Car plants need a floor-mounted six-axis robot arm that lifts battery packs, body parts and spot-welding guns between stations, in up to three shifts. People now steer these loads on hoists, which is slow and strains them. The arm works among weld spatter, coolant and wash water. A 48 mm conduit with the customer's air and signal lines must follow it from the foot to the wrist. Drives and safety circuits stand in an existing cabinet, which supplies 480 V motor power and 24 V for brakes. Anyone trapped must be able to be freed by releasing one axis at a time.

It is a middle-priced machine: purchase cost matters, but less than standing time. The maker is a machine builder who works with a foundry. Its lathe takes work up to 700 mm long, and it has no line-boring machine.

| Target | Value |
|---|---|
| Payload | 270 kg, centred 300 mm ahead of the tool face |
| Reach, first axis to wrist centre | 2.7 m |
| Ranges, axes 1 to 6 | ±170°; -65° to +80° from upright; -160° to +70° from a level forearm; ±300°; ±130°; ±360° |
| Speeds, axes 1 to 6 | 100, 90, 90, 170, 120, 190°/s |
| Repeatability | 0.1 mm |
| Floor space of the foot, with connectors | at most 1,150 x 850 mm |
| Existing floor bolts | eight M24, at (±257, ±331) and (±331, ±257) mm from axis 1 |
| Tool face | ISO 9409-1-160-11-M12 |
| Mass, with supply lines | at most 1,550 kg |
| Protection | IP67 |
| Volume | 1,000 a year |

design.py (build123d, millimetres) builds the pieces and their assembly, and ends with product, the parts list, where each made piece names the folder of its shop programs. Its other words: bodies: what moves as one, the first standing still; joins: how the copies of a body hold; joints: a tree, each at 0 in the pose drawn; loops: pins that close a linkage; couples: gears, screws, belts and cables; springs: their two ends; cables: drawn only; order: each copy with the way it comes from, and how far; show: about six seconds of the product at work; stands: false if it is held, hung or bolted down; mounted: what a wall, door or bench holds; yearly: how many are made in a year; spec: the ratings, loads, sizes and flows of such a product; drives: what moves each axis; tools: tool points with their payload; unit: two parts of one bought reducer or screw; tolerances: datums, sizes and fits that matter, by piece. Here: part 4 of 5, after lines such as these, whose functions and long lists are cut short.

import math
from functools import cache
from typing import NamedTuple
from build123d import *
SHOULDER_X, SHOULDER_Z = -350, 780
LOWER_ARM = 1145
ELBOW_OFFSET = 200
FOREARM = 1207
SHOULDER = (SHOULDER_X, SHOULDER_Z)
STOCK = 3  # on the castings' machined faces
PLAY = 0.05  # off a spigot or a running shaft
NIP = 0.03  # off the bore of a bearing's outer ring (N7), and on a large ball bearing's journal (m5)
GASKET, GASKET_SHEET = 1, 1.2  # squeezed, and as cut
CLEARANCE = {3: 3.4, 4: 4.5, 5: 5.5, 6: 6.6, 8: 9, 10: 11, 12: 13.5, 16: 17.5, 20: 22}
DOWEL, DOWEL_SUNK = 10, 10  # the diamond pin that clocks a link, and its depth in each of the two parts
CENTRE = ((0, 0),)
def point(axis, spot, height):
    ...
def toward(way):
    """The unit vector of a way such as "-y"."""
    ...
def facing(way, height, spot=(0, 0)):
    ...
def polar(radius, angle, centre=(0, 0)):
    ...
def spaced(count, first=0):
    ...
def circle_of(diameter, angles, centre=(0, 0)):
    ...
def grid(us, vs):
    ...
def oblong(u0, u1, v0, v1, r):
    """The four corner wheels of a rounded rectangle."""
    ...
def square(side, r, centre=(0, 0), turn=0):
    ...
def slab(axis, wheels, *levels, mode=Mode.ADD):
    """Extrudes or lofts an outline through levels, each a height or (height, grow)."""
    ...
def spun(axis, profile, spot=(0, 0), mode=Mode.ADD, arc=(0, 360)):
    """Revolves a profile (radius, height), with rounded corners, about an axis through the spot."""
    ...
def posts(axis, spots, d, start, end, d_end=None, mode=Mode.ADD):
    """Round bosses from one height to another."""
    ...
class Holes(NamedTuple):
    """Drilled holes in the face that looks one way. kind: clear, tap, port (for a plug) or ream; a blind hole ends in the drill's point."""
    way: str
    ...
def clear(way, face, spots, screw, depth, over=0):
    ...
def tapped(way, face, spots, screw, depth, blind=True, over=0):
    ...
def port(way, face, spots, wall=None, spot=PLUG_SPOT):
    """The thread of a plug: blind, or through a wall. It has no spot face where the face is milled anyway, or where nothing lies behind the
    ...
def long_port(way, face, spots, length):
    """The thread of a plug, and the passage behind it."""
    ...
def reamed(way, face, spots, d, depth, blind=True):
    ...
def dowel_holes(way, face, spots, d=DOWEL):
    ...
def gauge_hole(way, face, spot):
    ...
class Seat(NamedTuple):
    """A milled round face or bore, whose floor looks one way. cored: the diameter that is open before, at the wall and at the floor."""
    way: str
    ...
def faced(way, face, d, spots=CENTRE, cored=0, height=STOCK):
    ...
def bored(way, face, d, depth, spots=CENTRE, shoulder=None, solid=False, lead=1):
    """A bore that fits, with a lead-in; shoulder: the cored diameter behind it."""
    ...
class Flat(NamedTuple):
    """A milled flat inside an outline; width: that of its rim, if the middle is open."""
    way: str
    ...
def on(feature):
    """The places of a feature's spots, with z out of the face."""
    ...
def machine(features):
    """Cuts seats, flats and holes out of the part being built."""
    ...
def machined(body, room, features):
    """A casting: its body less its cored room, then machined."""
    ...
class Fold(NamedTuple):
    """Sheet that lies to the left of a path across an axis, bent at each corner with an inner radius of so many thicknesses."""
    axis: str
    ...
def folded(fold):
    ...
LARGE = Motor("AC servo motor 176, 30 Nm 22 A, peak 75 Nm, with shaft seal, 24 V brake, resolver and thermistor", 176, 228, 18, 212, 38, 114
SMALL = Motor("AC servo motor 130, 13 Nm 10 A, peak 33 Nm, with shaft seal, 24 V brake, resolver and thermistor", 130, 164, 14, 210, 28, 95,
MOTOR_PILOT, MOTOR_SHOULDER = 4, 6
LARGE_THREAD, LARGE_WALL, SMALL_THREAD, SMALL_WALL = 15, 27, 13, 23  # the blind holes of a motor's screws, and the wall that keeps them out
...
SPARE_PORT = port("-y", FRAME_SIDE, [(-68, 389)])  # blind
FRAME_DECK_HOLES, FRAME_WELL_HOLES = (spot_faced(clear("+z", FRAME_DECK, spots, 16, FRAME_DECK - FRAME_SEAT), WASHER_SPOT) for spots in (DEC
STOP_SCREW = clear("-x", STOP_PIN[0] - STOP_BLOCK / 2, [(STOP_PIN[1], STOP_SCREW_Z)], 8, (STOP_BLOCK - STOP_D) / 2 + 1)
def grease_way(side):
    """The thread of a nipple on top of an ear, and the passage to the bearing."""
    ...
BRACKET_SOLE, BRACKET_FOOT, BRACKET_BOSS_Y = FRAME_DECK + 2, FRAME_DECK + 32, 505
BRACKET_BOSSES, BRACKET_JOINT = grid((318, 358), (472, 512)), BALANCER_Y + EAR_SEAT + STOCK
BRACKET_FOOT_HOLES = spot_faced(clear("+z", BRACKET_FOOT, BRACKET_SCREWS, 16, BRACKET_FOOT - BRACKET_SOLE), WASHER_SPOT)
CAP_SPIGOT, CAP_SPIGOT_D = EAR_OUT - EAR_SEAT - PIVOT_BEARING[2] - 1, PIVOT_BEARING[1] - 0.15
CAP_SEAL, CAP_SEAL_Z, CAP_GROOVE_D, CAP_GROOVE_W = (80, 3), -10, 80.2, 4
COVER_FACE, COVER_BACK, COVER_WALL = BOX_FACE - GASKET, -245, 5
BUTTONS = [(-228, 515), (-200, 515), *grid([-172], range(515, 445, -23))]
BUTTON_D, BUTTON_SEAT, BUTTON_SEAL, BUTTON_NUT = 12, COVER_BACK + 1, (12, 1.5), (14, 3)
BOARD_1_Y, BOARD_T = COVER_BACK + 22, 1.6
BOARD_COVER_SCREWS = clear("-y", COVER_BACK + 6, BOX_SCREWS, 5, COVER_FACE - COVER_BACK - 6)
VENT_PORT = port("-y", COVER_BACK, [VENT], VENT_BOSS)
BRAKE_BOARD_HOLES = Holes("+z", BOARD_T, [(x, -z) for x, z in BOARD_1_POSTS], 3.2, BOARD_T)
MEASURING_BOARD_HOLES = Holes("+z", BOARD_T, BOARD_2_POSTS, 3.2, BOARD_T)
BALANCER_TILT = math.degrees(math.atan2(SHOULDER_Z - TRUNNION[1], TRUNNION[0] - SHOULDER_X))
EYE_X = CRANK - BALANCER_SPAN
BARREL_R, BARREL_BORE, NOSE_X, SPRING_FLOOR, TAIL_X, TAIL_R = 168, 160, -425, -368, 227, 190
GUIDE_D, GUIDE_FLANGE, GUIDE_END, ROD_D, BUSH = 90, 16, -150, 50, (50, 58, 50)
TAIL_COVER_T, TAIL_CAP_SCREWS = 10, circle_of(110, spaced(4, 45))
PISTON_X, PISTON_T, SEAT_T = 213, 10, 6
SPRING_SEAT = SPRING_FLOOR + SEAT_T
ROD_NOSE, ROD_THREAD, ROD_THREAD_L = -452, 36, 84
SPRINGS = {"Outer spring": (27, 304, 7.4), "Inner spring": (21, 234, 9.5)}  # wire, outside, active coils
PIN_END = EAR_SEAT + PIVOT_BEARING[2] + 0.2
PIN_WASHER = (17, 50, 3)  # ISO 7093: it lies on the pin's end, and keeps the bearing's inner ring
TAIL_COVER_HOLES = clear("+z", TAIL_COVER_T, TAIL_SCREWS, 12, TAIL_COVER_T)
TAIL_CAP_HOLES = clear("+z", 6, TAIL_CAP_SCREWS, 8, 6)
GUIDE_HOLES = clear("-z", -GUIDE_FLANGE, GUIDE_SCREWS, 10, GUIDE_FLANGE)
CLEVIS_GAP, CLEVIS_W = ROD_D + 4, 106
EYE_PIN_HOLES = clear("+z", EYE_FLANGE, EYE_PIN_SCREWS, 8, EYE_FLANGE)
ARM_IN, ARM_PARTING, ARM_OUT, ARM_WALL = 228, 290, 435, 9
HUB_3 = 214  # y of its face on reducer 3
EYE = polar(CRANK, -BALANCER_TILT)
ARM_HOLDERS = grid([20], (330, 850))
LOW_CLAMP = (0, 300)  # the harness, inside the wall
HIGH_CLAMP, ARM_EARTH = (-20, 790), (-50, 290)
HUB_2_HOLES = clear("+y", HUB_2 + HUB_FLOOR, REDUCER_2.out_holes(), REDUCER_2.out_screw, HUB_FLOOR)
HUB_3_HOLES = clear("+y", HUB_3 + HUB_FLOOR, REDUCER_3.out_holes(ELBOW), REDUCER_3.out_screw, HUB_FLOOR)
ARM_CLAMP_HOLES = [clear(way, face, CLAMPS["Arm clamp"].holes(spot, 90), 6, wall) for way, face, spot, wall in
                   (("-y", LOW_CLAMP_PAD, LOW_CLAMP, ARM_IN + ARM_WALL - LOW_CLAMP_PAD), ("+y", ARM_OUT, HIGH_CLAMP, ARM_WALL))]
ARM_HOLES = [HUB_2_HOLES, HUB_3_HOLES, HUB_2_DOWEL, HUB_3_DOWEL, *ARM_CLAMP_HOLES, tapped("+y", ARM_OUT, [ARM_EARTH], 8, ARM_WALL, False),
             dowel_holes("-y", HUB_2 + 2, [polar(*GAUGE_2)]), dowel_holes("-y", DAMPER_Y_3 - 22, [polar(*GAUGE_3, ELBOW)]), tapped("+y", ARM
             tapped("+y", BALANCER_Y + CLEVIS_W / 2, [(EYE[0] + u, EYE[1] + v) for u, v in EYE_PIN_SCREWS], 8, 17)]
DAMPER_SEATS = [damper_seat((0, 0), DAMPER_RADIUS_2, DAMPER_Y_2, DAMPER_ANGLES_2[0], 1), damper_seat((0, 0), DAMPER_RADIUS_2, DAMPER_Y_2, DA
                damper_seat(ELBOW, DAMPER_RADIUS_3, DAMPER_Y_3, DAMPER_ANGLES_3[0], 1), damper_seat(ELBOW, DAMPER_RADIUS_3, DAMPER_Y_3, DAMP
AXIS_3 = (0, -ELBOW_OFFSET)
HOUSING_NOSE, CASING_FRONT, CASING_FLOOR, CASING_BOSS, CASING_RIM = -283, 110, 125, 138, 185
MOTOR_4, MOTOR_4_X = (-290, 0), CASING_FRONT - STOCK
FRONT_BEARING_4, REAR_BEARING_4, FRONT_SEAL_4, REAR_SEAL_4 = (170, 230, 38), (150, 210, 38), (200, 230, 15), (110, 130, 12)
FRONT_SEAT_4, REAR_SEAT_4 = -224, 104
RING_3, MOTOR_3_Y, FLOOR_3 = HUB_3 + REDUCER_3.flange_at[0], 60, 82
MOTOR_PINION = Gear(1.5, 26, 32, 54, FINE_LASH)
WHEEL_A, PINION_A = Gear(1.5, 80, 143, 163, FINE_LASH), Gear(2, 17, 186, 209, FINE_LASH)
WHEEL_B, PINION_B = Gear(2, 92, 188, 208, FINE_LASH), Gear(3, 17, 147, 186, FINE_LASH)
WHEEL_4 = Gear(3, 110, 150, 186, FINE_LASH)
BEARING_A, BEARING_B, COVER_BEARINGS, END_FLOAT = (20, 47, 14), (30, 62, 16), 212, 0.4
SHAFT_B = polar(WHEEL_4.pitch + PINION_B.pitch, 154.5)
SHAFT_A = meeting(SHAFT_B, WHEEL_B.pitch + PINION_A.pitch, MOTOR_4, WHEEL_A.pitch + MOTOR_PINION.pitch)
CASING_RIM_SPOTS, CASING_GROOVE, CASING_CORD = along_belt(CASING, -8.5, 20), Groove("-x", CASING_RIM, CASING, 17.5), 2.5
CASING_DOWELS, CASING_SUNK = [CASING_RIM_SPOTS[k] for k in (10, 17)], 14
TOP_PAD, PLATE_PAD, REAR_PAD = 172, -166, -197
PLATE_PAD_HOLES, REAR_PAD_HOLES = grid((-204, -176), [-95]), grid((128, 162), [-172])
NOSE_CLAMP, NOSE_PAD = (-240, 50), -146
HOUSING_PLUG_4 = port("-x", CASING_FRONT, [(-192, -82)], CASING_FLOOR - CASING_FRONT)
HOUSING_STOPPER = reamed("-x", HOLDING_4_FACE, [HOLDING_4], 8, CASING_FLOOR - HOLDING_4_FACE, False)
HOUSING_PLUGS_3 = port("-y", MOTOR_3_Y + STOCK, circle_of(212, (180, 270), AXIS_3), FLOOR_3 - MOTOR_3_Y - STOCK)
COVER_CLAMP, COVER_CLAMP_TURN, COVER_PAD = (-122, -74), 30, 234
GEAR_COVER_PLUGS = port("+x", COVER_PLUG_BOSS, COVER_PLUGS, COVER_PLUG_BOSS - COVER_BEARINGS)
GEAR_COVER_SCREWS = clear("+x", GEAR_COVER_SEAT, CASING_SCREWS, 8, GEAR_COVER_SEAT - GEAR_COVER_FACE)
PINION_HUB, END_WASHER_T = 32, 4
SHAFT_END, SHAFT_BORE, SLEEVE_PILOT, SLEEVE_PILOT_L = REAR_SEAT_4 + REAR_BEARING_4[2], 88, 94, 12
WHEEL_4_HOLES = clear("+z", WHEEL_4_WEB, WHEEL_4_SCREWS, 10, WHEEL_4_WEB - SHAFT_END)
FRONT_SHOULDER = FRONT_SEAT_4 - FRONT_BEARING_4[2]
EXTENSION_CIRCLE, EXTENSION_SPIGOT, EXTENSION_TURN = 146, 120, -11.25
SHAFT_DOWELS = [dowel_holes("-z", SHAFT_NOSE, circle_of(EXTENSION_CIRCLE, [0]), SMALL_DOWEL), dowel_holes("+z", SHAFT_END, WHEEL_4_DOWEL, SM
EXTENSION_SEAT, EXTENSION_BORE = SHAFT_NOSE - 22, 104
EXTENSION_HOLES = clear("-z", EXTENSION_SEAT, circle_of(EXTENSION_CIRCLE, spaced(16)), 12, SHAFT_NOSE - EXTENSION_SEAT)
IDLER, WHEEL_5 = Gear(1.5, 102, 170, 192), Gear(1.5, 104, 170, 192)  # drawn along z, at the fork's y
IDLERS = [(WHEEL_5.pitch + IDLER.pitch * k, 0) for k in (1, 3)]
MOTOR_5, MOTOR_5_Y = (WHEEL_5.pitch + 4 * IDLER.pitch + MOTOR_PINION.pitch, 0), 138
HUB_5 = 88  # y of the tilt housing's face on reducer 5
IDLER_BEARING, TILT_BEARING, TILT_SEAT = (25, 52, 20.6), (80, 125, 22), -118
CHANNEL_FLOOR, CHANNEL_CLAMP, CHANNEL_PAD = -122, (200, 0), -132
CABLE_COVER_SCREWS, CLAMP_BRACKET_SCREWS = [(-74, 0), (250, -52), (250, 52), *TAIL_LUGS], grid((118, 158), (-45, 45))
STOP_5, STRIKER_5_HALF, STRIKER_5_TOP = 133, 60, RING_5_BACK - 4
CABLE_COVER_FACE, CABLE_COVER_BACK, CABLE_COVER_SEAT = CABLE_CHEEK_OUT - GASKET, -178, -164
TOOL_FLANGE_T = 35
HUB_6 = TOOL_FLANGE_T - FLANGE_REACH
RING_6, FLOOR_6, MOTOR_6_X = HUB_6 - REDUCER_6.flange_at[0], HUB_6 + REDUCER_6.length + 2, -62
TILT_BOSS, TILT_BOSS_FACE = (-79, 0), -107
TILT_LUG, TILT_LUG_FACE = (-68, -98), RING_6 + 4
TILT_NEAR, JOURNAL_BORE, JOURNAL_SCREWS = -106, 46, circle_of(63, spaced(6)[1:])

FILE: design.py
@cache
def tilt_body():
    with BuildPart() as housing:
        spun("x", [(0, RING_6 - STOCK), (104, RING_6 - STOCK), (104, -78, 8), (99, -70, 8), (98, 42, 6), (0, 42)])
        slab("y", oblong(RING_6 + 2, -86, -STRIKER_5_HALF, STRIKER_5_HALF, 3), (2 * HUB_5 - STRIKER_5_TOP, 0.6), (STRIKER_5_TOP, -0.6))
        slab("z", [(-95, HUB_5 + STOCK, 0), (100, HUB_5 + STOCK, 0), (100, 120, 0), (-97, 120, 0)], -120, 120, mode=Mode.SUBTRACT)
        posts("y", CENTRE, 155, 0, HUB_5 + STOCK, 151)
        posts("y", CENTRE, 116, -70, TILT_NEAR - STOCK, 104)
        posts("z", [TILT_BOSS], 34, -85, TILT_BOSS_FACE)
        slab("x", [(*TILT_LUG, 17), (0.8 * TILT_LUG[0], 0.8 * TILT_LUG[1], 18)], TILT_LUG_FACE, -80)
    return housing.part


@cache
def tilt_room():
    with BuildPart() as room:
        slab("x", square(136, 20), MOTOR_6_X - STOCK, 90)
        slab("x", square(SMALL.side - 10, 12), MOTOR_6_X - STOCK - 1, MOTOR_6_X + STOCK, mode=Mode.SUBTRACT)
        body, pilot = REDUCER_6.body / 2 - STOCK, SMALL.pilot / 2 - STOCK
        spun("x", [(0, RING_6 - STOCK), (body, RING_6 - STOCK), (body, FLOOR_6), (64, FLOOR_6 + 4), (56, -77), (28, -77), (28, MOTOR_6_X - STOCK), (pilot, MOTOR_6_X - STOCK), (pilot, MOTOR_6_X + STOCK + 1), (0, MOTOR_6_X + STOCK + 1)])
        slab("z", oblong(-14, 140, -50, 50, 46), -110, 110)  # the windows over motor 6
        slab("y", oblong(-18, 90, -18, 18, 16), -60, -92)  # the cables' channel
        posts("y", CENTRE, JOURNAL_BORE, -60, TILT_NEAR - STOCK)
    return room.part


TILT_FRONT = [faced("-x", RING_6, 212, cored=REDUCER_6.body - 2 * STOCK), bored("-x", RING_6, REDUCER_6.body, FLOOR_6 - RING_6 - 2)]
TILT_REAR = [Flat("+x", MOTOR_6_X, square(SMALL.side - 8, 13), 35), bored("+x", MOTOR_6_X, SMALL.pilot, 6, shoulder=56)]
TILT_DOWELS = bored("+y", HUB_5, DOWEL, DOWEL_SUNK + 0.5, REDUCER_5.dowels, solid=True, lead=0.5)  # three pins share the torque, so these are bored in one set-up with the pilot
TILT_TOLERANCES = {"datums": [[REDUCER_5.spigot / 2 + 10, HUB_5, 0], [REDUCER_5.spigot / 2, HUB_5 - SPIGOT / 2, 0]],
                   "features": [{"at": list(point("y", spot, HUB_5 - DOWEL_SUNK / 2)), "size": "H7", "position": 0.02} for spot in REDUCER_5.dowels]}
TILT_GEAR_SIDE = [faced("+y", HUB_5, 156), bored("+y", HUB_5, REDUCER_5.spigot, SPIGOT + 1, solid=True), TILT_DOWELS]
TILT_CABLE_SIDE = [faced("-y", TILT_NEAR, 110, cored=JOURNAL_BORE), bored("-y", TILT_NEAR, TILT_BEARING[0], 4, shoulder=JOURNAL_BORE)._replace(cored=(JOURNAL_BORE,) * 2)]
TILT_PORT = long_port("-z", TILT_BOSS_FACE, [TILT_BOSS], 56)
TILT_SPARE_PORT = port("-x", TILT_LUG_FACE, [TILT_LUG])  # blind
TILT_HOLES = [TILT_SPARE_PORT, gauge_hole("-z", -54, (0, -96)), gauge_hole("-z", -104, (RING_6 + 12, 0)), tapped("-x", RING_6, REDUCER_6.case_holes(), REDUCER_6.case_screw, 18), tapped("+x", MOTOR_6_X, SMALL.holes(), SMALL.screw, SMALL_THREAD),
              tapped("+y", HUB_5, REDUCER_5.out_holes(), REDUCER_5.out_screw, 24, False), tapped("-y", TILT_NEAR + 4, JOURNAL_SCREWS, 8, 15)]


def make_tilt_housing():
    return machined(tilt_body(), tilt_room(), [*TILT_FRONT, *TILT_REAR, *TILT_GEAR_SIDE, *TILT_CABLE_SIDE, *TILT_HOLES, *TILT_PORT])


JOURNAL_L = TILT_NEAR + 4 - TILT_SEAT + TILT_BEARING[2]
JOURNAL = [(JOURNAL_BORE / 2, 0, 2), (TILT_BEARING[0] / 2 - PLAY / 2, 0, 1), (TILT_BEARING[0] / 2 - PLAY / 2, 14), ((TILT_BEARING[0] + NIP) / 2, 15), ((TILT_BEARING[0] + NIP) / 2, JOURNAL_L), (46, JOURNAL_L), (46, JOURNAL_L + 5, 1), (JOURNAL_BORE / 2, JOURNAL_L + 5, 2)]
JOURNAL_HOLES = clear("+z", JOURNAL_L + 5, JOURNAL_SCREWS, 8, JOURNAL_L + 5)


JOURNAL_BUNG, JOURNAL_BUNG_Y = 14, -126


def make_journal_bung():
    """It holds the cables of motor 6 at the inner end of their loop, and shuts the journal"""
    return make_bung(JOURNAL_BORE, JOURNAL_BUNG, [((u, -v), d) for (u, v), d in JOURNAL_BUNDLE.holes], lip=0)


def make_tilt_journal():
    return lathe_piece(JOURNAL, [JOURNAL_HOLES])


# The tool's face is ISO 9409-1-160-11-M12: a pilot of 100 H7, eleven M12 and a dowel hole of 12 H7.
TOOL_D, TOOL_CIRCLE, TOOL_PILOT, TOOL_PILOT_DEPTH, TOOL_SCREW_SEAT = 200, 160, 100, 10, 22
TOOL_FLANGE = [(0, SPIGOT), (REDUCER_6.spigot / 2, SPIGOT), (REDUCER_6.spigot / 2, 0, 1), (TOOL_D / 2 - 6, 0, 1), (TOOL_D / 2 - 6, 10), (TOOL_D / 2, 10, 1), (TOOL_D / 2, TOOL_FLANGE_T, 1.5),
               (TOOL_PILOT / 2, TOOL_FLANGE_T, 1), (TOOL_PILOT / 2, TOOL_FLANGE_T - TOOL_PILOT_DEPTH), (0, TOOL_FLANGE_T - TOOL_PILOT_DEPTH)]
TOOL_SCREWS = clear("+z", TOOL_SCREW_SEAT, REDUCER_6.out_holes(), REDUCER_6.out_screw, TOOL_SCREW_SEAT)
TOOL_FEATURES = [Seat("+z", TOOL_SCREW_SEAT, 17.5, TOOL_FLANGE_T - TOOL_SCREW_SEAT, TOOL_SCREWS.spots), TOOL_SCREWS,
                 tapped("+z", TOOL_FLANGE_T, circle_of(TOOL_CIRCLE, spaced(12, 90)[1:]), 12, 20), reamed("+z", TOOL_FLANGE_T, circle_of(TOOL_CIRCLE, [90]), 12, 15)]
TOOL_REFERENCES = [dowel_holes("-z", 0, REDUCER_6.dowels), gauge_hole("+y", TOOL_D / 2, (0, TOOL_SCREW_SEAT))]


def make_tool_flange():
    return lathe_piece(TOOL_FLANGE, [*TOOL_FEATURES, *TOOL_REFERENCES])


# ---------------------------------------------------------------- brackets of the dress pack
SHEET, PLATE_SHEET, LOOP_SHEET = 4, 6, 8
PLATE_X, PLATE_SPAN, PLATE_BOTTOM, PLATE_HOSE = -240, (-348, -72), -338, (-223, -239)
PLATE_FOLD = Fold("y", [(-160, PLATE_PAD), (PLATE_X, PLATE_PAD), (PLATE_X, PLATE_BOTTOM)], PLATE_SHEET, *PLATE_SPAN, 2)
PLATE_HOLES = clear("-z", PLATE_PAD - PLATE_SHEET, PLATE_PAD_HOLES, 8, PLATE_SHEET)
PLATE_PORTS = Holes("-x", PLATE_X, grid((-315, -263, -211, -159), [-312]), 30.5, PLATE_SHEET)
PLATE_HOSE_HOLE = Holes("-x", PLATE_X, [PLATE_HOSE], 60, PLATE_SHEET)


def make_connection_plate():
    with BuildPart() as plate:
        folded(PLATE_FOLD)
        slab("z", oblong(PLATE_X - 10, 0, -400, -125, 0), PLATE_PAD - 3 * PLATE_SHEET - 2, PLATE_PAD, mode=Mode.SUBTRACT)
        machine([PLATE_HOLES, PLATE_HOSE_HOLE, PLATE_PORTS])
    return plate.part


def make_grommet():
    r, bore = PLATE_HOSE_HOLE.d / 2, HOLDER.bore / 2
    return lathe_piece([(bore, -PLATE_SHEET - 3, 1), (r - 1, -PLATE_SHEET - 3), (r + 0.8, -PLATE_SHEET), (r, -PLATE_SHEET), (r, 0), (r + 3, 0), (r + 3, 2, 1), (bore, 2, 1)])


COUPLING_THREAD, COUPLING_NUT = 30, 10  # M30 x 1.5


def make_coupling():
    return lathe_piece([(9, -56), (12, -56, 1), (12, -24), (COUPLING_THREAD / 2, -24, 1), (COUPLING_THREAD / 2, 0), (18, 0), (18, 3, 1), (9, 3)])


DRAIN_VALVE_TAIL = 44


def make_drain_valve():
    return lathe_piece([(4.5, -DRAIN_VALVE_TAIL), (DRAIN_HOSE_D / 2 + 1, -DRAIN_VALVE_TAIL, 1), (DRAIN_HOSE_D / 2 + 1, -16), (COUPLING_THREAD / 2, -16, 1), (COUPLING_THREAD / 2, 0), (18, 0), (18, 5, 1), (11, 5), (11, 20, 2), (0, 20), (0, 0), (4.5, 0)])


def make_coupling_nut():
    return make_nut(COUPLING_THREAD, 36, COUPLING_NUT)


REAR_SHELF, REAR_HOLDER = -283, (140, -262)
REAR_FOLD = Fold("x", [(-325, REAR_SHELF), (REAR_PAD, REAR_SHELF), (REAR_PAD, -152)], SHEET, 104, 230)
REAR_HOLES = clear("-y", REAR_PAD - SHEET, REAR_PAD_HOLES, 8, SHEET)
REAR_NUTS = Holes("-z", REAR_SHELF, HOLDER.holes(REAR_HOLDER), CLINCH_SHANK, SHEET)
REAR_SPARE = Holes("-z", REAR_SHELF, [(205, -300)], 12, SHEET)


def make_rear_bracket():
    with BuildPart() as bracket:
        folded(REAR_FOLD)
        slab("z", [(104, -282, 0), (172, -292, -10), (182, -325, 0), (230, -325, 0), (230, -262, 0), (190, -252, -10), (180, 0, 0), (104, 0, 0)], -300, 0, mode=Mode.INTERSECT)
        machine([REAR_HOLES, REAR_NUTS, REAR_SPARE])
    return bracket.part


LOOP_SHELF, LOOP_X, LOOP_HOLDER = 705, (701, 753), (727, 400)
LOOP_FOLD = Fold("x", [(BRACKET_BOSS_Y + LOOP_SHEET, 450), (BRACKET_BOSS_Y + LOOP_SHEET, LOOP_SHELF), (350, LOOP_SHELF)], LOOP_SHEET, 298, LOOP_X[1], 2)
LOOP_HOLES = clear("+y", BRACKET_BOSS_Y + LOOP_SHEET, BRACKET_BOSSES, 8, LOOP_SHEET)
LOOP_THREADS = tapped("+z", LOOP_SHELF, HOLDER.holes(LOOP_HOLDER, 90), 6, LOOP_SHEET, False)


def make_loop_bracket():
    """It carries the hose round the balancer's tail."""
    with BuildPart() as bracket:
        folded(LOOP_FOLD)
        slab("y", [(308, 462, 10), (366, 462, 10), (LOOP_X[1] - 10, 640, 10), (LOOP_X[1], LOOP_SHELF + 10, 0), (LOOP_X[0], LOOP_SHELF + 10, 0), (LOOP_X[0] - 10, 678, -10), (308, 524, 10)], 340, 520, mode=Mode.INTERSECT)
        machine([LOOP_HOLES, LOOP_THREADS])
    return bracket.part


HARNESS_POST_Y, HARNESS_CLAMP = HARNESS_BOSS[1] + 34, (HARNESS_BOSS[0], 432)
HARNESS_FOLD = Fold("x", [(HARNESS_BOSS[1] - 14, HARNESS_BOSS_TOP), (HARNESS_POST_Y, HARNESS_BOSS_TOP), (HARNESS_POST_Y, HARNESS_CLAMP[1] + 40)], SHEET, HARNESS_BOSS[0] - 34, HARNESS_BOSS[0] + 34)
HARNESS_HOLES = clear("+z", HARNESS_BOSS_TOP + SHEET, HARNESS_BOSS_HOLES, 8, SHEET)
HARNESS_NUTS = Holes("-y", HARNESS_POST_Y - SHEET, CLAMPS["Harness clamp"].holes(HARNESS_CLAMP), CLINCH_SHANK, SHEET)


def make_harness_bracket():
    with BuildPart() as bracket:
        folded(HARNESS_FOLD)
        machine([HARNESS_HOLES, HARNESS_NUTS])
    return bracket.part


# Over the cable tube, this bracket holds all eight cables, so that the twist of axis 1 ends here
RISER_POST_Y, RISER_CLAMP = 73, (RISER_BOSS[0], 440)
RISER_FOLD = Fold("x", [(RISER_POST_Y, RISER_CLAMP[1] + 15), (RISER_POST_Y, HARNESS_BOSS_TOP), (RISER_BOSS[1] + 14, HARNESS_BOSS_TOP)], SHEET, RISER_BOSS[0] - 43, RISER_BOSS[0] + 43)
RISER_HOLES = clear("+z", HARNESS_BOSS_TOP + SHEET, RISER_BOSS_HOLES, 8, SHEET)
RISER_CLAMP_HOLES = clear("+y", RISER_POST_Y + SHEET, CLAMPS["Riser clamp"].holes(RISER_CLAMP, 90), 6, SHEET)


def make_riser_bracket():
    with BuildPart() as bracket:
        folded(RISER_FOLD)
        machine([RISER_HOLES, RISER_CLAMP_HOLES])
    return bracket.part


WRIST_SHELF, WRIST_HOLDER = -198, (226, 0)
WRIST_FOLD = Fold("z", [(104, CABLE_COVER_BACK - SHEET), (178, CABLE_COVER_BACK - SHEET), (178, WRIST_SHELF), (266, WRIST_SHELF)], SHEET, -58, 58)
WRIST_HOLES = clear("-y", CABLE_COVER_BACK - SHEET, CLAMP_BRACKET_SCREWS, 6, SHEET)
WRIST_NUTS = Holes("+y", WRIST_SHELF + SHEET, WIDE_HOLDER.holes(WRIST_HOLDER), CLINCH_SHANK, SHEET)


def make_wrist_bracket():
    with BuildPart() as bracket:
        folded(WRIST_FOLD)
        machine([WRIST_HOLES, WRIST_NUTS])
    return bracket.part


# ---------------------------------------------------------------- where the links stand
GROUND = Location()
AT_SHOULDER = Pos(SHOULDER_X, 0, SHOULDER_Z)
AT_HOUSING = AT_SHOULDER * Pos(0, 0, LOWER_ARM + ELBOW_OFFSET)
AT_WRIST = AT_HOUSING * Pos(-FOREARM, 0, 0)
AT_BALANCER = Pos(TRUNNION[0], BALANCER_Y, TRUNNION[1]) * Rot(0, BALANCER_TILT, 0)
AT_EYE = AT_SHOULDER * Pos(EYE[0], BALANCER_Y, EYE[1])


def at(link, way, height, spot=(0, 0), turn=0):
    """A place on a link, with z along a way."""
    return link * facing(way, height, spot).location * Rot(0, 0, turn)


def each(link, feature):
    return [link * place for place in on(feature)]


def meshed(train):
    """How far each gear (spot, teeth driving, teeth driven) of a train is turned, so that its teeth lie in the gaps of the one before."""
    turns = [0]
    for (a, _, before), (b, gear, _) in zip(train, train[1:]):
        line = math.degrees(math.atan2(b[1] - a[1], b[0] - a[0]))
        turns.append((line + 180 - (180 - (line - turns[-1]) * before.teeth) / gear.teeth) % (360 / gear.teeth))
    return turns[1:]


TURN_B, TURN_A, TURN_4 = meshed([((0, 0), None, WHEEL_4), (SHAFT_B, PINION_B, WHEEL_B), (SHAFT_A, PINION_A, WHEEL_A), (MOTOR_4, MOTOR_PINION, None)])
*IDLER_TURNS, TURN_5 = meshed([((0, 0), None, WHEEL_5), *((spot, IDLER, IDLER) for spot in IDLERS), (MOTOR_5, MOTOR_PINION, None)])
MOTORS = {1: at(GROUND, "-z", MOTOR_1_Z, MOTOR_1, 90 - MOTOR_1_ANGLE), 2: at(GROUND, "+y", MOTOR_2_Y, SHOULDER), 3: at(AT_HOUSING, "+y", MOTOR_3_Y, AXIS_3, 180),
          4: at(AT_HOUSING, "+x", MOTOR_4_X, MOTOR_4, -90), 5: at(AT_WRIST, "+y", MOTOR_5_Y, MOTOR_5), 6: at(AT_WRIST, "-x", MOTOR_6_X, turn=180)}
REDUCERS = {1: (REDUCER_1, at(GROUND, "-z", DECK_TOP)), 2: (REDUCER_2, at(GROUND, "+y", HUB_2, SHOULDER)), 3: (REDUCER_3, at(AT_HOUSING, "+y", HUB_3, AXIS_3)),
            5: (REDUCER_5, at(AT_WRIST, "-y", HUB_5)), 6: (REDUCER_6, at(AT_WRIST, "-x", HUB_6))}
INPUT_GEARS = {1: (LARGE, INPUT_D, MOTOR_1_Z - FRAME_SEAT - 12), 2: (LARGE, INPUT_D, 76), 3: (LARGE, INPUT_D, 70), 6: (SMALL, REDUCER_6.sun, 60)}
ALONG_4 = at(AT_HOUSING, "+x", 0)
AT_EARTHS = [at(GROUND, "+x", BOX_WALL, EARTH, -90), at(GROUND, "-x", PANEL_X - BOX_SHEET, PANEL_EARTH.spots[0], 180),
             at(GROUND, "+z", FRAME_DECK, FRAME_EARTH, 120), at(AT_SHOULDER, "+y", ARM_OUT, ARM_EARTH, 90)]
AT_LUGS = [place * Pos(0, 0, TOOTHED_WASHER[2]) for place in AT_EARTHS]
AT_EXTENSION = ALONG_4 * Rot(0, 0, EXTENSION_TURN)
AT_ELBOW, AT_DRAIN = at(GROUND, "-z", DECK_UNDER, OIL_DRAIN), at(GROUND, "+x", PANEL_X, PANEL_DRAIN.spots[0])
AT_CLAMPS = {"base": ("Base clamp", at(GROUND, "+z", BOX_BOTTOM + BOX_SHEET, BASE_CLAMP)), "frame": ("Harness clamp", at(GROUND, "+y", HARNESS_POST_Y, HARNESS_CLAMP)),
             "riser": ("Riser clamp", at(GROUND, "-y", RISER_POST_Y, RISER_CLAMP, 90)),
             "low": ("Arm clamp", at(AT_SHOULDER, "+y", ARM_IN + ARM_WALL, LOW_CLAMP, 90)), "high": ("Arm clamp", at(AT_SHOULDER, "-y", ARM_OUT - ARM_WALL, HIGH_CLAMP, 90)),
             "nose": ("Harness clamp", at(AT_HOUSING, "-z", NOSE_PAD, NOSE_CLAMP, 90)), "cover": ("Forearm clamp", at(AT_HOUSING, "+x", COVER_PAD, COVER_CLAMP, COVER_CLAMP_TURN)),
             "channel": ("Tilt clamp", at(AT_WRIST, "-y", CHANNEL_PAD, CHANNEL_CLAMP))}
MOTOR_BODIES = dict(enumerate(("frame", "frame", "arm housing", "arm housing", "forearm", "tilt"), 1))


def motor_of(axis):
    return (LARGE, "Large") if axis < 4 else (SMALL, "Small")


def connectors(axis):
    """The names and places of a motor's power and signal connectors."""
    return [(name, at(MOTORS[axis], "-z", BRAKE[0], CONNECTORS[name].spot)) for name in (f"{motor_of(axis)[1]} motor {kind}" for kind in ("power", "signal"))]


# ---------------------------------------------------------------- the harness: routes of (body, point) or (body, point, way)
AXIS_4_Z = AT_HOUSING.position.Z


def heading(place, way):
    return [round(c, 6) + 0.0 for c in (place * Pos(toward(way))).position - place.position]


def aimed(route):
    """Gives each point of a route its direction: the way stated, or that of the arc through its neighbours."""
    points, out = [Vector(entry[1]) for entry in route], []
    for k, (body, _, *way) in enumerate(route):
        before, after = points[k] - points[max(k - 1, 0)], points[min(k + 1, len(route) - 1)] - points[k]
        direction = (toward(way[0]) if isinstance(way[0], str) else Vector(way[0])) if way else before * after.length**2 + after * before.length**2
        out.append((body, points[k], direction.normalized()))
    return out


def through(body, place, way="+x"):
    return body, place.position, heading(place, way)


def clamp_eye(where):
    name, place = AT_CLAMPS[where]
    return place * Pos(0, 0, CLAMPS[name].height / 2)


def clamped(body, where, way="+x"):
    """Straight through a clamp, from face to face."""
    return [through(body, clamp_eye(where) * Pos(toward(way) * side * CLAMP_W / 2), way) for side in (-1, 1)]


def on_wrist(body, x, y, z, *way):
    return body, (AT_WRIST * Pos(x, y, z)).position, *way


# The harness, stretch by stretch: its bundle and its route
# It is clamped on both sides of every joint. Between the clamps it lies free, in a loop that passes near the joint's axis or, at axis 5, in a spiral.
HARNESS = {
    "base": (BASE_BUNDLE, [*clamped("base", "base", "-x"), ("base", (300, 30, 54)), ("base", (78, 24, 54), "-x"), ("base", (0, 24, 132), "+z"), ("frame", (0, 24, 356), "+z"), *clamped("frame", "riser")]),
    "deck": (ARM_BUNDLE, [("frame", (-4, 96, 516), (0, 1, 0)), ("frame", (-24, 160, 470), (-0.5, 0.5, -0.7))]),
    "arm": (ARM_BUNDLE, [*clamped("frame", "frame", "-x"), ("frame", (-215, 320, 500)), ("frame", (-325, 410, 700)), ("lower arm", (-350, 335, 880)), *clamped("lower arm", "low", "-x"),
                             *clamped("lower arm", "high"), ("lower arm", (-362, 366, 1760)), ("lower arm", (-356, 410, 1890)), ("lower arm", (-356, 520, 1915)), ("arm housing", (-410, 570, 1950)),
                             ("arm housing", (-505, 490, 2000)), ("arm housing", (-580, 350, 2045)), ("arm housing", (-612, 200, 2015)), *clamped("arm housing", "nose")]),
    "nose": (NOSE_BUNDLE, [("arm housing", (-606, -50, 1968)), ("arm housing", (-590, -158, 2005))]),
    "forearm": (FOREARM_BUNDLE, [("arm housing", (-470, -200, 2030)), ("arm housing", (-245, -232, 1992)), ("arm housing", (-128, -222, 1986)), *clamped("arm housing", "cover"),
                                   ("arm housing", (-66, -26, 2098)), ("arm housing", (-112, 20, AXIS_4_Z - 14), "-x"), ("forearm", (-690, 20, AXIS_4_Z - 14), "-x"),
                                   ("forearm", (-835, 0, AXIS_4_Z), "-x"), ("forearm", (-875, 0, AXIS_4_Z), "-x")]),
    "wrist": (WRIST_BUNDLE, [on_wrist("forearm", 525, -12, 30), on_wrist("forearm", 478, -62, 38, "-y"), on_wrist("forearm", 478, -112, 38, "-y"), on_wrist("forearm", 436, -157, 26, (-4, 0, -1)), *clamped("forearm", "channel", "-x"),
                             on_wrist("forearm", 90, -162, -8), *(on_wrist("forearm", x, -163, z) for x, z in (polar(r, angle) for r, angle in ((56, -70), (56, -150), (58, -225), (62, -290)))),
                             on_wrist("tilt", 42, -162, 14, (-1, 0, -1))]),
    "journal": (JOURNAL_BUNDLE, [*(on_wrist("tilt", 0, JOURNAL_BUNG_Y + y, 0, "+y") for y in (0, JOURNAL_BUNG)), on_wrist("tilt", 34, -76, 0, "+x")]),
}


@cache
def stations():
    """Each point of the harness with its stretch, its body and a plane across it, which is carried along without twist."""
    names, out, across = [name for name, (_, route) in HARNESS.items() for _ in route], [], Vector(0, 0, 1)
    for name, (body, spot, way) in zip(names, aimed([entry for _, route in HARNESS.values() for entry in route])):
        before = out[-1][2].z_dir if out else way
        across = (across - (before + way) * (across.dot(way) / (1 + before.dot(way)))).normalized()
        out.append((name, body, Plane(spot, x_dir=across, z_dir=way)))
    return out


def strand(slot, first, final):
    """One cable's share of the harness from one stretch to another."""
    names = [name for name, _, _ in stations()]
    return [(body, plane.from_local_coords(HARNESS[name][0].spot(slot)), plane.z_dir) for name, body, plane in stations()[names.index(first):len(names) - names[::-1].index(final)]]


def threaded(place, against=False):
    """A round insert or bung, turned so that its holes take the cables as they lie; its z runs with them, or against them."""
    plane = min((plane for _, _, plane in stations()), key=lambda plane: (plane.origin - place.position).length)
    return Plane(place.position, x_dir=plane.x_dir, z_dir=plane.z_dir * (-1 if against else 1)).location


# ---------------------------------------------------------------- the pieces, in the order of their assembly
# Screws are class 12.9, set to torque: in full in iron and steel, to the torque of class 8.8 in or on aluminium, and to a third of that on gaskets, clamps and plugs.
# They and the rod end go in with locking fluid, which also seals the threads that open into oil, and flange sealant lies between forearm shaft and extension; neither is drawn
# Dowels, keys, bushes, lip seals and clinch nuts are sold oversize, and are drawn as pressed in, at the size of their holes
PLACES, JOINS = {}, []
BODIES = {"base": []}
SCREW_FOR = {hole: size for size, hole in CLEARANCE.items()}


def fit(name, body, places, way="+z", travel=0, into=(), join="press"):
    """A step: copies of a piece go onto a body from one of their own ways, and are joined to what they go into."""
    places, known = places if isinstance(places, list) else [places], PLACES.setdefault(name, [])
    copies = [f"{name}-{len(known) + k + 1}" for k in range(len(places))]
    known += places
    BODIES.setdefault(body, []).extend(copies)
    JOINS.extend([copy, other, join] for copy in copies for other in into)
    return {"put": copies, "from": heading(places[0], way), "travel": travel} if travel else {"put": copies}


def last(name):
    return f"{name}-{len(PLACES[name])}"


def together(first, *others):
    return {**first, "put": [copy for step in (first, *others) for copy in step["put"]]}


def group(name, *steps):
    return {"group": name, "steps": list(steps)}


def bring(name, link, way, travel):
    return {"put": [f"@{name}"], "from": heading(link, way), "travel": travel}


def screws(body, link, holes, length):
    size = SCREW_FOR[holes.d]
    return fit(f"Screw M{size}x{length}", body, each(link, holes), "+z", length + size)


def washered(body, link, holes, length, name=None):
    """Screws on hardened washers or, on painted sheet, on the toothed ones named."""
    size = SCREW_FOR[holes.d]
    thickness = (SHEET_WASHER if name else WASHERS[size])[2]
    return [fit(name or f"Washer {size}", body, each(link, holes), "+z", 10), screws(body, link * Pos(toward(holes.way) * thickness), holes, length)]


def nuts(body, link, holes, sheet):
    return fit("Clinch nut", body, each(link, holes), "+z", 10, [sheet])


def plugs(body, link, holes):
    return fit("Oil plug", body, each(link, holes), "+z", 20)


def earth(k, body, fastener):
    """A lug on a toothed washer, which bites into the bare metal."""
    return [fit("Toothed washer", body, AT_EARTHS[k], "+z", 45), fit("Earth lug", body, AT_LUGS[k], "+z", 45), fit(fastener, body, AT_LUGS[k] * Pos(0, 0, LUG_T), "+z", 50)]


def lined(where, body):
    """A clamp is closed round its insert and the cables, and comes with them."""
    name, place = AT_CLAMPS[where]
    steps = [fit(name, body, place)]
    steps += [fit(CLAMPS[name].insert, body, threaded(clamp_eye(where)) * Pos(0, 0, CLAMP_W / 2), "+z", CLAMP_W + 5, [last(name)])] if CLAMPS[name].insert else []
    return group(f"{where} clamp", *steps), bring(f"{where} clamp", place, "+z", 20)

def clamp(where, body, length):
    name, place = AT_CLAMPS[where]
    return [*lined(where, body), screws(body, place, CLAMPS[name].screw_holes, length)]


def by_path(step, *moves):
    return {"put": step["put"], "path": [list(move) for move in moves]}


def dowels(body, places, size, into):
    return fit(f"Dowel {size}", body, places, "+z", 55, [into])


def diamond_pins(body, places, centre, size, into):
    """Their lands stand square to the line to the spigot or dowel that centres the joint."""
    aim = lambda spot: Rot(0, 0, math.degrees(math.atan2(spot.Y, spot.X)))
    return fit(f"Diamond pin {size}", body, [place * aim((place.inverse() * centre).position) for place in places], "+z", 55, [into])


def clocked(body, link, holes, into):
    """Pins that stand half out of their holes, beside a spigot on the link's z."""
    return diamond_pins(body, [place * Pos(0, 0, -DOWEL_SUNK) for place in each(link, holes)], link, f"{holes.d}x{2 * DOWEL_SUNK}", into)


def pinned(body, places, size, into):
    """A dowel and a diamond pin locate a flat joint."""
    return together(dowels(body, places[:1], size, into), diamond_pins(body, places[1:], places[0], size, into))


def o_ring(body, place, seal, face=0, side=1):
    bore, cord = seal
    return fit(f"O-ring {bore:g}x{cord:g}", body, place * Pos(0, 0, face - side * 0.4 * cord), "+z" if side > 0 else "-z", 80)


def squeezed(name, body, place, way, travel):
    """A gasket, drawn as cut, in the middle of its gap."""
    return fit(name, body, place * Pos(0, 0, (GASKET - GASKET_SHEET) / 2), way, travel)


def bearing(name, place, way, travel, turning, shaft, fixed, bore):
    """Both rings at once; shaft and bore: the copies that each is pressed on or into."""
    # Of a tapered roller bearing, the fitter puts the inner ring on its shaft first
    return together(fit(f"{name} inner ring", turning, place, way, travel, shaft), fit(f"{name} outer ring", fixed, place, into=bore))


def end_washer(body, place):
    return [fit("End washer", body, place, "+z", 10), fit("Countersunk screw", body, place * Pos(0, 0, END_WASHER_T), "+z", 20)]


def wire_up(axis):
    """Both plugs go on to their sockets, the cables' seal into its notch, and the cover over them."""
    (m, size), body, place = motor_of(axis), MOTOR_BODIES[axis], MOTORS[axis]
    return [*(fit(f"{name} plug", body, spot, "+z", 30, [f"{name} socket-{PLACES[f'{name} socket'].index(spot) + 1}"], "snap") for name, spot in connectors(axis)), fit(f"{size} motor cable seal", body, place, "-z", 30),
            squeezed(f"{size} motor gasket", body, at(place, "-z", -m.length), "+z", 10), fit(f"{size} motor cover", body, place, "-z", 10), screws(body, place, m.cover_holes, 4 * m.cover_screw) | {"travel": m.cover + 4 * m.cover_screw}]


def motor(axis, body, link_travel, turn=0):
    """A motor is built aside with its seal and its gear, then screwed on."""
    (m, size), place, rotor = motor_of(axis), MOTORS[axis], f"rotor {axis}"
    shaft, rear = place * Rot(0, 0, turn), place * Pos(0, 0, REAR_BEARING[0] - FRONT_BEARING[0])
    unit = together(*(fit(f"{size} motor {part}", body, place) for part in ("case", "stator", "brake", "resolver")), *(fit(f"{name} socket", body, spot) for name, spot in connectors(axis)),
                    fit(f"{size} motor bearing", body, [place, rear]), fit(f"{size} motor shaft seal", body, place * Pos(0, 0, MOTOR_PILOT - m.shaft_seal[2])), fit(f"{size} motor rotor", rotor, shaft))
    if axis in INPUT_GEARS:
        gear = [fit(f"Reducer {axis} input gear", rotor, shaft, "+z", m.stub), fit("Screw M12x25" if axis < 4 else "Screw M6x16", rotor, shaft * Pos(0, 0, m.stub + INPUT_WEB), "+z", INPUT_GEARS[axis][2])]
    else:
        gear = [fit("Motor pinion", rotor, shaft, "+z", m.stub), *end_washer(rotor, shaft * Pos(0, 0, MOTOR_PINION.end))]
    return [group(f"motor {axis}", unit, o_ring(body, place, m.seal), *gear), bring(f"motor {axis}", place, "-z", link_travel), screws(body, place, m.flange_holes, 25 if axis in (4, 6) else 30)]


def reducer(axis, case, carrier, way, *more):
    """A reducer is brought with its seals and dowels. case, carrier: the bodies that these turn with."""
    r, place = REDUCERS[axis]
    second = lambda shares: [place, place * Pos(0, 0, r.z(*shares[1])[0] - r.z(*shares[0])[0])]
    unit = together(fit(f"Reducer {axis} case", case, place), fit(f"Reducer {axis} bearing", case, second(MAIN_BEARINGS)), fit(f"Reducer {axis} carrier", carrier, place),
                    fit(f"Reducer {axis} disc", carrier, second(DISCS)), fit(f"Reducer {axis} crank", carrier, [place * Pos(spot) for spot in circle_of(2 * r.cranks, spaced(3))]), *more)
    seals = [o_ring(case, place, *r.seal), *([o_ring(carrier, place, *CARRIER_SEALS[r.name])] if r.name in CARRIER_SEALS else [])]
    return [group(f"reducer {axis}", unit, *seals, clocked(carrier, place, dowel_holes("+z", 0, r.dowels), f"Reducer {axis} carrier-1")), bring(f"reducer {axis}", place, way, r.length)]


def holder(body, place, h=HOLDER, length=16):
    return [fit("Hose holder" if h is HOLDER else "Wide hose holder", body, place, "+z", 20), screws(body, place, h.foot_holes, length)]


def sheet_bracket(name, body, link, holes, length, nut_holes):
    """A bracket gets its nuts and is screwed on."""
    return [group(name, fit(name, body, link), nuts(body, link, nut_holes, f"{name}-1")), bring(name, link, holes.way, 20), screws(body, link, holes, length)]


def build_base():
    steps = [fit("Base", "base", GROUND), o_ring("base", GROUND, (TUBE_D - 1, 3), TUBE_SEAT), fit("Cable tube", "base", GROUND, "+z", 150, ["Base-1"]),
             plugs("base", GROUND, BASE_PLUG), fit("Drain elbow", "base", AT_ELBOW, "+z", 20), *earth(0, "base", "Screw M8x12")]
    for k, side in enumerate((Pos(0, 0, BOX_MIDDLE), Pos(0, 0, BOX_MIDDLE) * Rot(180, 0, 0)), 1):
        steps += [group(f"box side {k}", fit("Box side", "base", side), nuts("base", side, SIDE_NUTS, f"Box side-{k}")), bring(f"box side {k}", side, "+x", 30), *washered("base", side, SIDE_HOLES, 12, "Sheet washer")]
    lid = Pos(0, 0, BOX_TOP)
    return [*steps,
            group("panel", fit("Connector panel", "base", GROUND), *(nuts("base", GROUND, holes, "Connector panel-1") for holes in (PANEL_NUTS, FLOOR_NUTS)),
                  *(fit(name, "base", at(GROUND, "+x", PANEL_X - BOX_SHEET, spot), "-z", 40) for name, (spot, _, _) in SOCKETS.items()), screws("base", GROUND, SOCKET_HOLES, 10),
                  fit("Drain valve", "base", AT_DRAIN, "+z", 55), fit("Coupling nut", "base", AT_DRAIN * Pos(0, 0, -BOX_SHEET - COUPLING_NUT), "-z", 50),
                  screws("base", GROUND, PANEL_EARTH, 12), *earth(1, "base", "Nut M8")),
            bring("panel", GROUND, "+x", 250), *washered("base", GROUND, PANEL_HOLES, 12, "Sheet washer"), *clamp("base", "base", 75),
            fit("Box lid", "base", lid, "+z", 20), *washered("base", lid, LID_HOLES, 12, "Sheet washer")]


def build_frame():
    """The bare frame gets its pins under the press. Reducer 1 is screwed to it; then both are lowered over the cable tube."""
    return [group("frame", fit("Frame", "frame", GROUND), pinned("frame", [Pos(*spot, BRACKET_SOLE - BRACKET_SUNK) for spot in BRACKET_DOWELS], "16x40", "Frame-1"),
                  fit("Stop pin", "frame", Pos(STOP_PIN), "-z", 130), screws("frame", GROUND, STOP_SCREW, 40),
                  fit("Tube seal", "frame", at(GROUND, "-z", SEAL_SEAT), "+z", 100, ["Frame-1"]),
                  *(plugs("frame", GROUND, holes) for holes in (FRAME_DECK_PLUGS, FRAME_CHEEK_PLUGS, *FRAME_PORTS[::2], SPARE_PORT)),
                  *reducer(1, "frame", "base", "+z", fit("Reducer 1 centre gear", "base", REDUCERS[1][1])), screws("frame", REDUCERS[1][1], REDUCER_1.flange_holes, 80),
                  *washered("frame", GROUND, FRAME_DECK_HOLES, 100), *(step | {"travel": 220} for step in washered("frame", GROUND, FRAME_WELL_HOLES, 100))),
            bring("frame", GROUND, "+z", 250), screws("base", GROUND, BASE_CARRIER_HOLES, 55), fit("V-ring", "base", Pos(0, 0, FRAME_DECK), "+z", 20, ["Cable tube-1"]),
            *motor(1, "frame", 160), *wire_up(1),
            *reducer(2, "frame", "lower arm", "+z"), screws("frame", REDUCERS[2][1], REDUCER_2.flange_holes, 55), *motor(2, "frame", 200), *wire_up(2),
            fit("Pivot bracket", "frame", GROUND, "+z", 40), *washered("frame", GROUND, BRACKET_FOOT_HOLES, 55),
            *(fit("Grease nipple", "frame", each(GROUND, grease_way(side)[0]), "+z", 15) for side in (-1, 1)), *earth(2, "frame", "Screw M8x12"),
            *sheet_bracket("Harness bracket", "frame", GROUND, HARNESS_HOLES, 16, HARNESS_NUTS), *clamp("frame", "frame", 70),
            group("riser", fit("Riser bracket", "frame", GROUND), *lined("riser", "frame"), screws("frame", GROUND, RISER_CLAMP_HOLES, 75)), bring("riser", GROUND, "+z", 40), screws("frame", GROUND, RISER_HOLES, 16)]


AT_BRAKE_BOARD, AT_MEASURING_BOARD, AT_GLAND = at(GROUND, "+y", BOARD_1_Y), at(GROUND, "-y", BOX_FLOOR - 10), at(GROUND, "-y", BOX_FLOOR, BOX_GLAND)


def build_board_box():
    board_screws = lambda place, holes: fit("Screw M3x8", "frame", each(place, holes), "+z", 12)
    buttons, (bore, cord) = [at(GROUND, "-y", BUTTON_SEAT, spot) for spot in BUTTONS], BUTTON_SEAL
    return [fit("Cable gland", "frame", AT_GLAND, "+z", 80, ["Frame-1"]), fit("Measuring board", "frame", AT_MEASURING_BOARD, "+z", 70), board_screws(AT_MEASURING_BOARD, MEASURING_BOARD_HOLES),
            group("board cover", fit("Board cover", "frame", GROUND), fit("Vent", "frame", each(GROUND, VENT_PORT), "+z", 20),
                  fit(f"O-ring {bore}x{cord}", "frame", [place * Pos(0, 0, 0.4 * cord) for place in buttons], "+z", 10), fit("Brake button", "frame", buttons, "+z", 30, ["Brake board-1"], "solder"),
                  fit("Button nut", "frame", [place * Pos(0, 0, BUTTON_SEAT - COVER_BACK - COVER_WALL - BUTTON_NUT[1]) for place in buttons], "-z", 60),
                  fit("Brake board", "frame", AT_BRAKE_BOARD, "+z", 50), board_screws(AT_BRAKE_BOARD, BRAKE_BOARD_HOLES)),
            squeezed("Board gasket", "frame", at(GROUND, "-y", BOX_FACE), "+z", 80), bring("board cover", GROUND, "-y", 80), screws("frame", GROUND, BOARD_COVER_SCREWS, 65)]


def build_lower_arm():
    """The harness's clamps go in by the mouths of the hubs."""
    (low_group, low), (high_group, high) = (lined(where, "lower arm") for where in ("low", "high"))
    return [low_group, high_group,
            group("lower arm", fit("Lower arm", "lower arm", AT_SHOULDER), *(fit("Damper", "lower arm", AT_SHOULDER * seat.location, "+z", 20) for seat in DAMPER_SEATS),
                  by_path(low, (0, 30, 0), (0, 0, -280), (0, 220, 0)), by_path(high, (0, -60, 0), (0, 0, 330), (0, 180, 0)), *(screws("lower arm", AT_SHOULDER, holes, 70) for holes in ARM_CLAMP_HOLES),
                  *(step for spot in ARM_HOLDERS for step in holder("lower arm", at(AT_SHOULDER, "+y", ARM_OUT, spot, 90))), *earth(3, "lower arm", "Screw M8x12"),
                  fit("Eye spacer", "lower arm", at(AT_EYE, "+y", 0), "+z", CLEVIS_W)),
            bring("lower arm", GROUND, "+y", 80), screws("lower arm", AT_SHOULDER, HUB_2_HOLES, 55)]


def build_balancer():
    """A guarded press holds the springs down while the piston is screwed on. To pin the eye, a jack in the cap's place pushes the rod out."""
    along = at(AT_BALANCER, "+x", 0)
    on_rod = lambda x: along * Pos(0, 0, x)
    guide, cover, cap, eye, pin = on_rod(NOSE_X), on_rod(TAIL_X + GASKET), on_rod(TAIL_X + TAIL_COVER_T + 2 * GASKET), on_rod(EYE_X) * Rot(0, 0, 90), at(AT_EYE, "+y", CLEVIS_W / 2)
    steps = [group("guide", fit("Rod guide", "balancer", guide), fit("Bush", "balancer", on_rod(NOSE_X - 6), "-z", 70, ["Rod guide-1"]), fit("Bush", "balancer", on_rod(GUIDE_END - BUSH[2]), "+z", 60, ["Rod guide-1"]),
                   fit("Wiper", "balancer", on_rod(NOSE_X - GUIDE_FLANGE), "-z", 20, ["Rod guide-1"])),
             group("rod", fit("Rod", "rod", on_rod(ROD_NOSE)), together(fit("Rod end", "rod", eye, "-z", 100), fit("Rod end ball", "lower arm", at(AT_EYE, "+y", 0)))),
             group("balancer", fit("Balancer housing", "balancer", AT_BALANCER), bring("guide", along, "-z", 290), screws("balancer", guide, GUIDE_HOLES, 30), bring("rod", along, "-z", 665),
                   *(fit(name, "balancer", on_rod(SPRING_SEAT), "+z", 625) for name in ("Spring seat", *SPRINGS)), fit("Piston", "rod", on_rod(PISTON_X), "+z", 70),
                   fit("Screw M20x45", "rod", on_rod(PISTON_X + PISTON_T), "+z", 70), squeezed("Balancer gasket", "balancer", on_rod(TAIL_X), "+z", 30),
                   fit("Balancer cover", "balancer", cover, "+z", 30), screws("balancer", cover, TAIL_COVER_HOLES, 30), squeezed("Cap gasket", "balancer", cover * Pos(0, 0, TAIL_COVER_T), "+z", 20),
                   fit("Balancer cap", "balancer", cap, "+z", 20), screws("balancer", cap, TAIL_CAP_HOLES, 16)),
             bring("balancer", along, "+z", 1050)]
    for way, ear in (("-y", "Frame-1"), ("+y", "Pivot bracket-1")):
        outward = at(AT_BALANCER, way, 0)
        mouth = outward * Pos(0, 0, EAR_OUT)
        steps += [fit("Pivot pin", "balancer", outward, "+z", 110), bearing("Pivot bearing", outward * Pos(0, 0, EAR_SEAT), "+z", 70, "balancer", [last("Pivot pin")], "frame", [ear]),
                  fit("Wide washer 16", "balancer", outward * Pos(0, 0, PIN_END), "+z", 110), fit("Screw M16x70", "balancer", outward * Pos(0, 0, PIN_END + PIN_WASHER[2]), "+z", 110),
                  group(f"cap on {way}", fit("Pivot cap", "frame", mouth), fit("O-ring {}x{}".format(*CAP_SEAL), "frame", mouth * Pos(0, 0, CAP_SEAL_Z), "-z", CAP_SPIGOT, [ear])),
                  bring(f"cap on {way}", mouth, "+z", 45)]
    return [*steps, fit("Eye pin", "lower arm", pin, "+z", CLEVIS_W + 10), screws("lower arm", pin, EYE_PIN_HOLES, 25),
            fit("Loop bracket", "frame", GROUND, "+y", 20), screws("frame", GROUND, LOOP_HOLES, 20), *holder("frame", at(GROUND, "+z", LOOP_SHELF, LOOP_HOLDER, 90), length=12)]


def build_upper_arm():
    """The NJ bearings come apart: each ring is pressed home on the bench, and the pinion shafts then slide into the rollers."""
    housing, shaft = ["Arm housing-1"], ["Forearm shaft-1"]
    on_4 = lambda x, spot=(0, 0), turn=0: at(AT_HOUSING, "+x", x, spot, turn)
    shafts, seated, geared, covered = [], [], [], []
    for k, spot, turn, size in (("A", SHAFT_A, TURN_A, BEARING_A), ("B", SHAFT_B, TURN_B, BEARING_B)):
        body, place, pinion, side = f"shaft {k}", on_4(0, spot, turn), [f"Pinion shaft {k}-1"], "-z" if k == "A" else "+z"
        front, rear = on_4(CASING_BOSS - size[2], spot), on_4(COVER_BEARINGS, spot)
        shafts += [group(body, fit(f"Pinion shaft {k}", body, place), fit(f"Key {k}", body, place, "+x", 20, pinion), fit(f"Wheel {k}", body, place, side, 50, pinion),
                         *(fit(f"Bearing {k} inner ring", body, seat, way, 30, pinion) for seat, way in ((front, "-z"), (rear, "+z"))))]
        seated += [fit(f"Bearing {k} outer ring", "arm housing", front, "+z", 70, housing)]
        geared += [bring(body, place, "+z", 110)]
        covered += [fit(f"Bearing {k} outer ring", "arm housing", rear, "-z", 50, ["Gear cover-1"])]
    return [*shafts,
            group("wheel 4", fit("Wheel 4", "forearm", ALONG_4), fit("Cable sleeve", "forearm", ALONG_4, "+z", 60, ["Wheel 4-1"])),
            group("gear cover", fit("Gear cover", "arm housing", AT_HOUSING), fit("Tube seal", "arm housing", at(AT_HOUSING, "-x", COVER_BEARINGS + REAR_SEAL_4[2]), "+z", 45, ["Gear cover-1"]), *covered,
                  fit("Casing seal", "arm housing", on_4(CASING_RIM + CASING_GROOVE.depth / 2), "-z", 20), plugs("arm housing", AT_HOUSING, GEAR_COVER_PLUGS)),
            group("upper arm", fit("Arm housing", "arm housing", AT_HOUSING), *(plugs("arm housing", AT_HOUSING, holes) for holes in (HOUSING_PLUGS_3, HOUSING_PLUG_4)),
                  dowels("arm housing", [place * Pos(0, 0, -2 * DOWEL_SUNK) for place in each(AT_HOUSING, HOUSING_STOPPER)], f"{HOUSING_STOPPER.d}x{2 * DOWEL_SUNK}", housing[0]),
                  *reducer(3, "arm housing", "lower arm", "+z"), screws("arm housing", REDUCERS[3][1], REDUCER_3.flange_holes, 40), *motor(3, "arm housing", 230), *wire_up(3),
                  bearing("Front bearing", on_4(FRONT_SHOULDER), "-z", 70, "forearm", shaft, "arm housing", housing), fit("Forearm seal", "arm housing", on_4(HOUSING_NOSE), "-z", 30, housing),
                  fit("Forearm shaft", "forearm", ALONG_4, "-z", 440), bearing("Rear bearing", on_4(REAR_SEAT_4), "+z", 90, "forearm", shaft, "arm housing", housing),
                  fit("Shim", "forearm", on_4(SHAFT_END), "+z", 50), o_ring("forearm", ALONG_4, (SLEEVE_PILOT - 1, 3), SHAFT_END), clocked("forearm", ALONG_4, SHAFT_DOWELS[1], shaft[0]),
                  *seated, bring("wheel 4", ALONG_4, "+z", 70), screws("forearm", ALONG_4, WHEEL_4_HOLES, 40), *geared, *motor(4, "arm housing", 80, TURN_4 + 90), *wire_up(4),
                  pinned("arm housing", [on_4(CASING_RIM - CASING_SUNK, spot) for spot in CASING_DOWELS], "10x30", housing[0]),
                  bring("gear cover", ALONG_4, "+z", 70), screws("arm housing", AT_HOUSING, GEAR_COVER_SCREWS, 35), *clamp("nose", "arm housing", 70), *clamp("cover", "arm housing", 50),
                  clocked("forearm", ALONG_4, SHAFT_DOWELS[0], shaft[0]), fit("Arm extension", "forearm", AT_EXTENSION, "-z", 30), *washered("forearm", AT_EXTENSION, EXTENSION_HOLES, 45)),
            bring("upper arm", GROUND, "-y", 80), screws("lower arm", AT_SHOULDER, HUB_3_HOLES, 55), fit("Forearm bung", "forearm", threaded(at(ALONG_4, "-z", EXTENSION_SEAT)), "+z", 160, ["Arm extension-1"])]


def from_the_side(step, spots):
    """Screws round the forearm come in square to it, then go into their holes."""
    return [by_path({"put": [copy]}, (step["travel"], 0, 0), (0, round(3 * y), round(3 * z))) for copy, (y, z) in zip(step["put"], spots)]
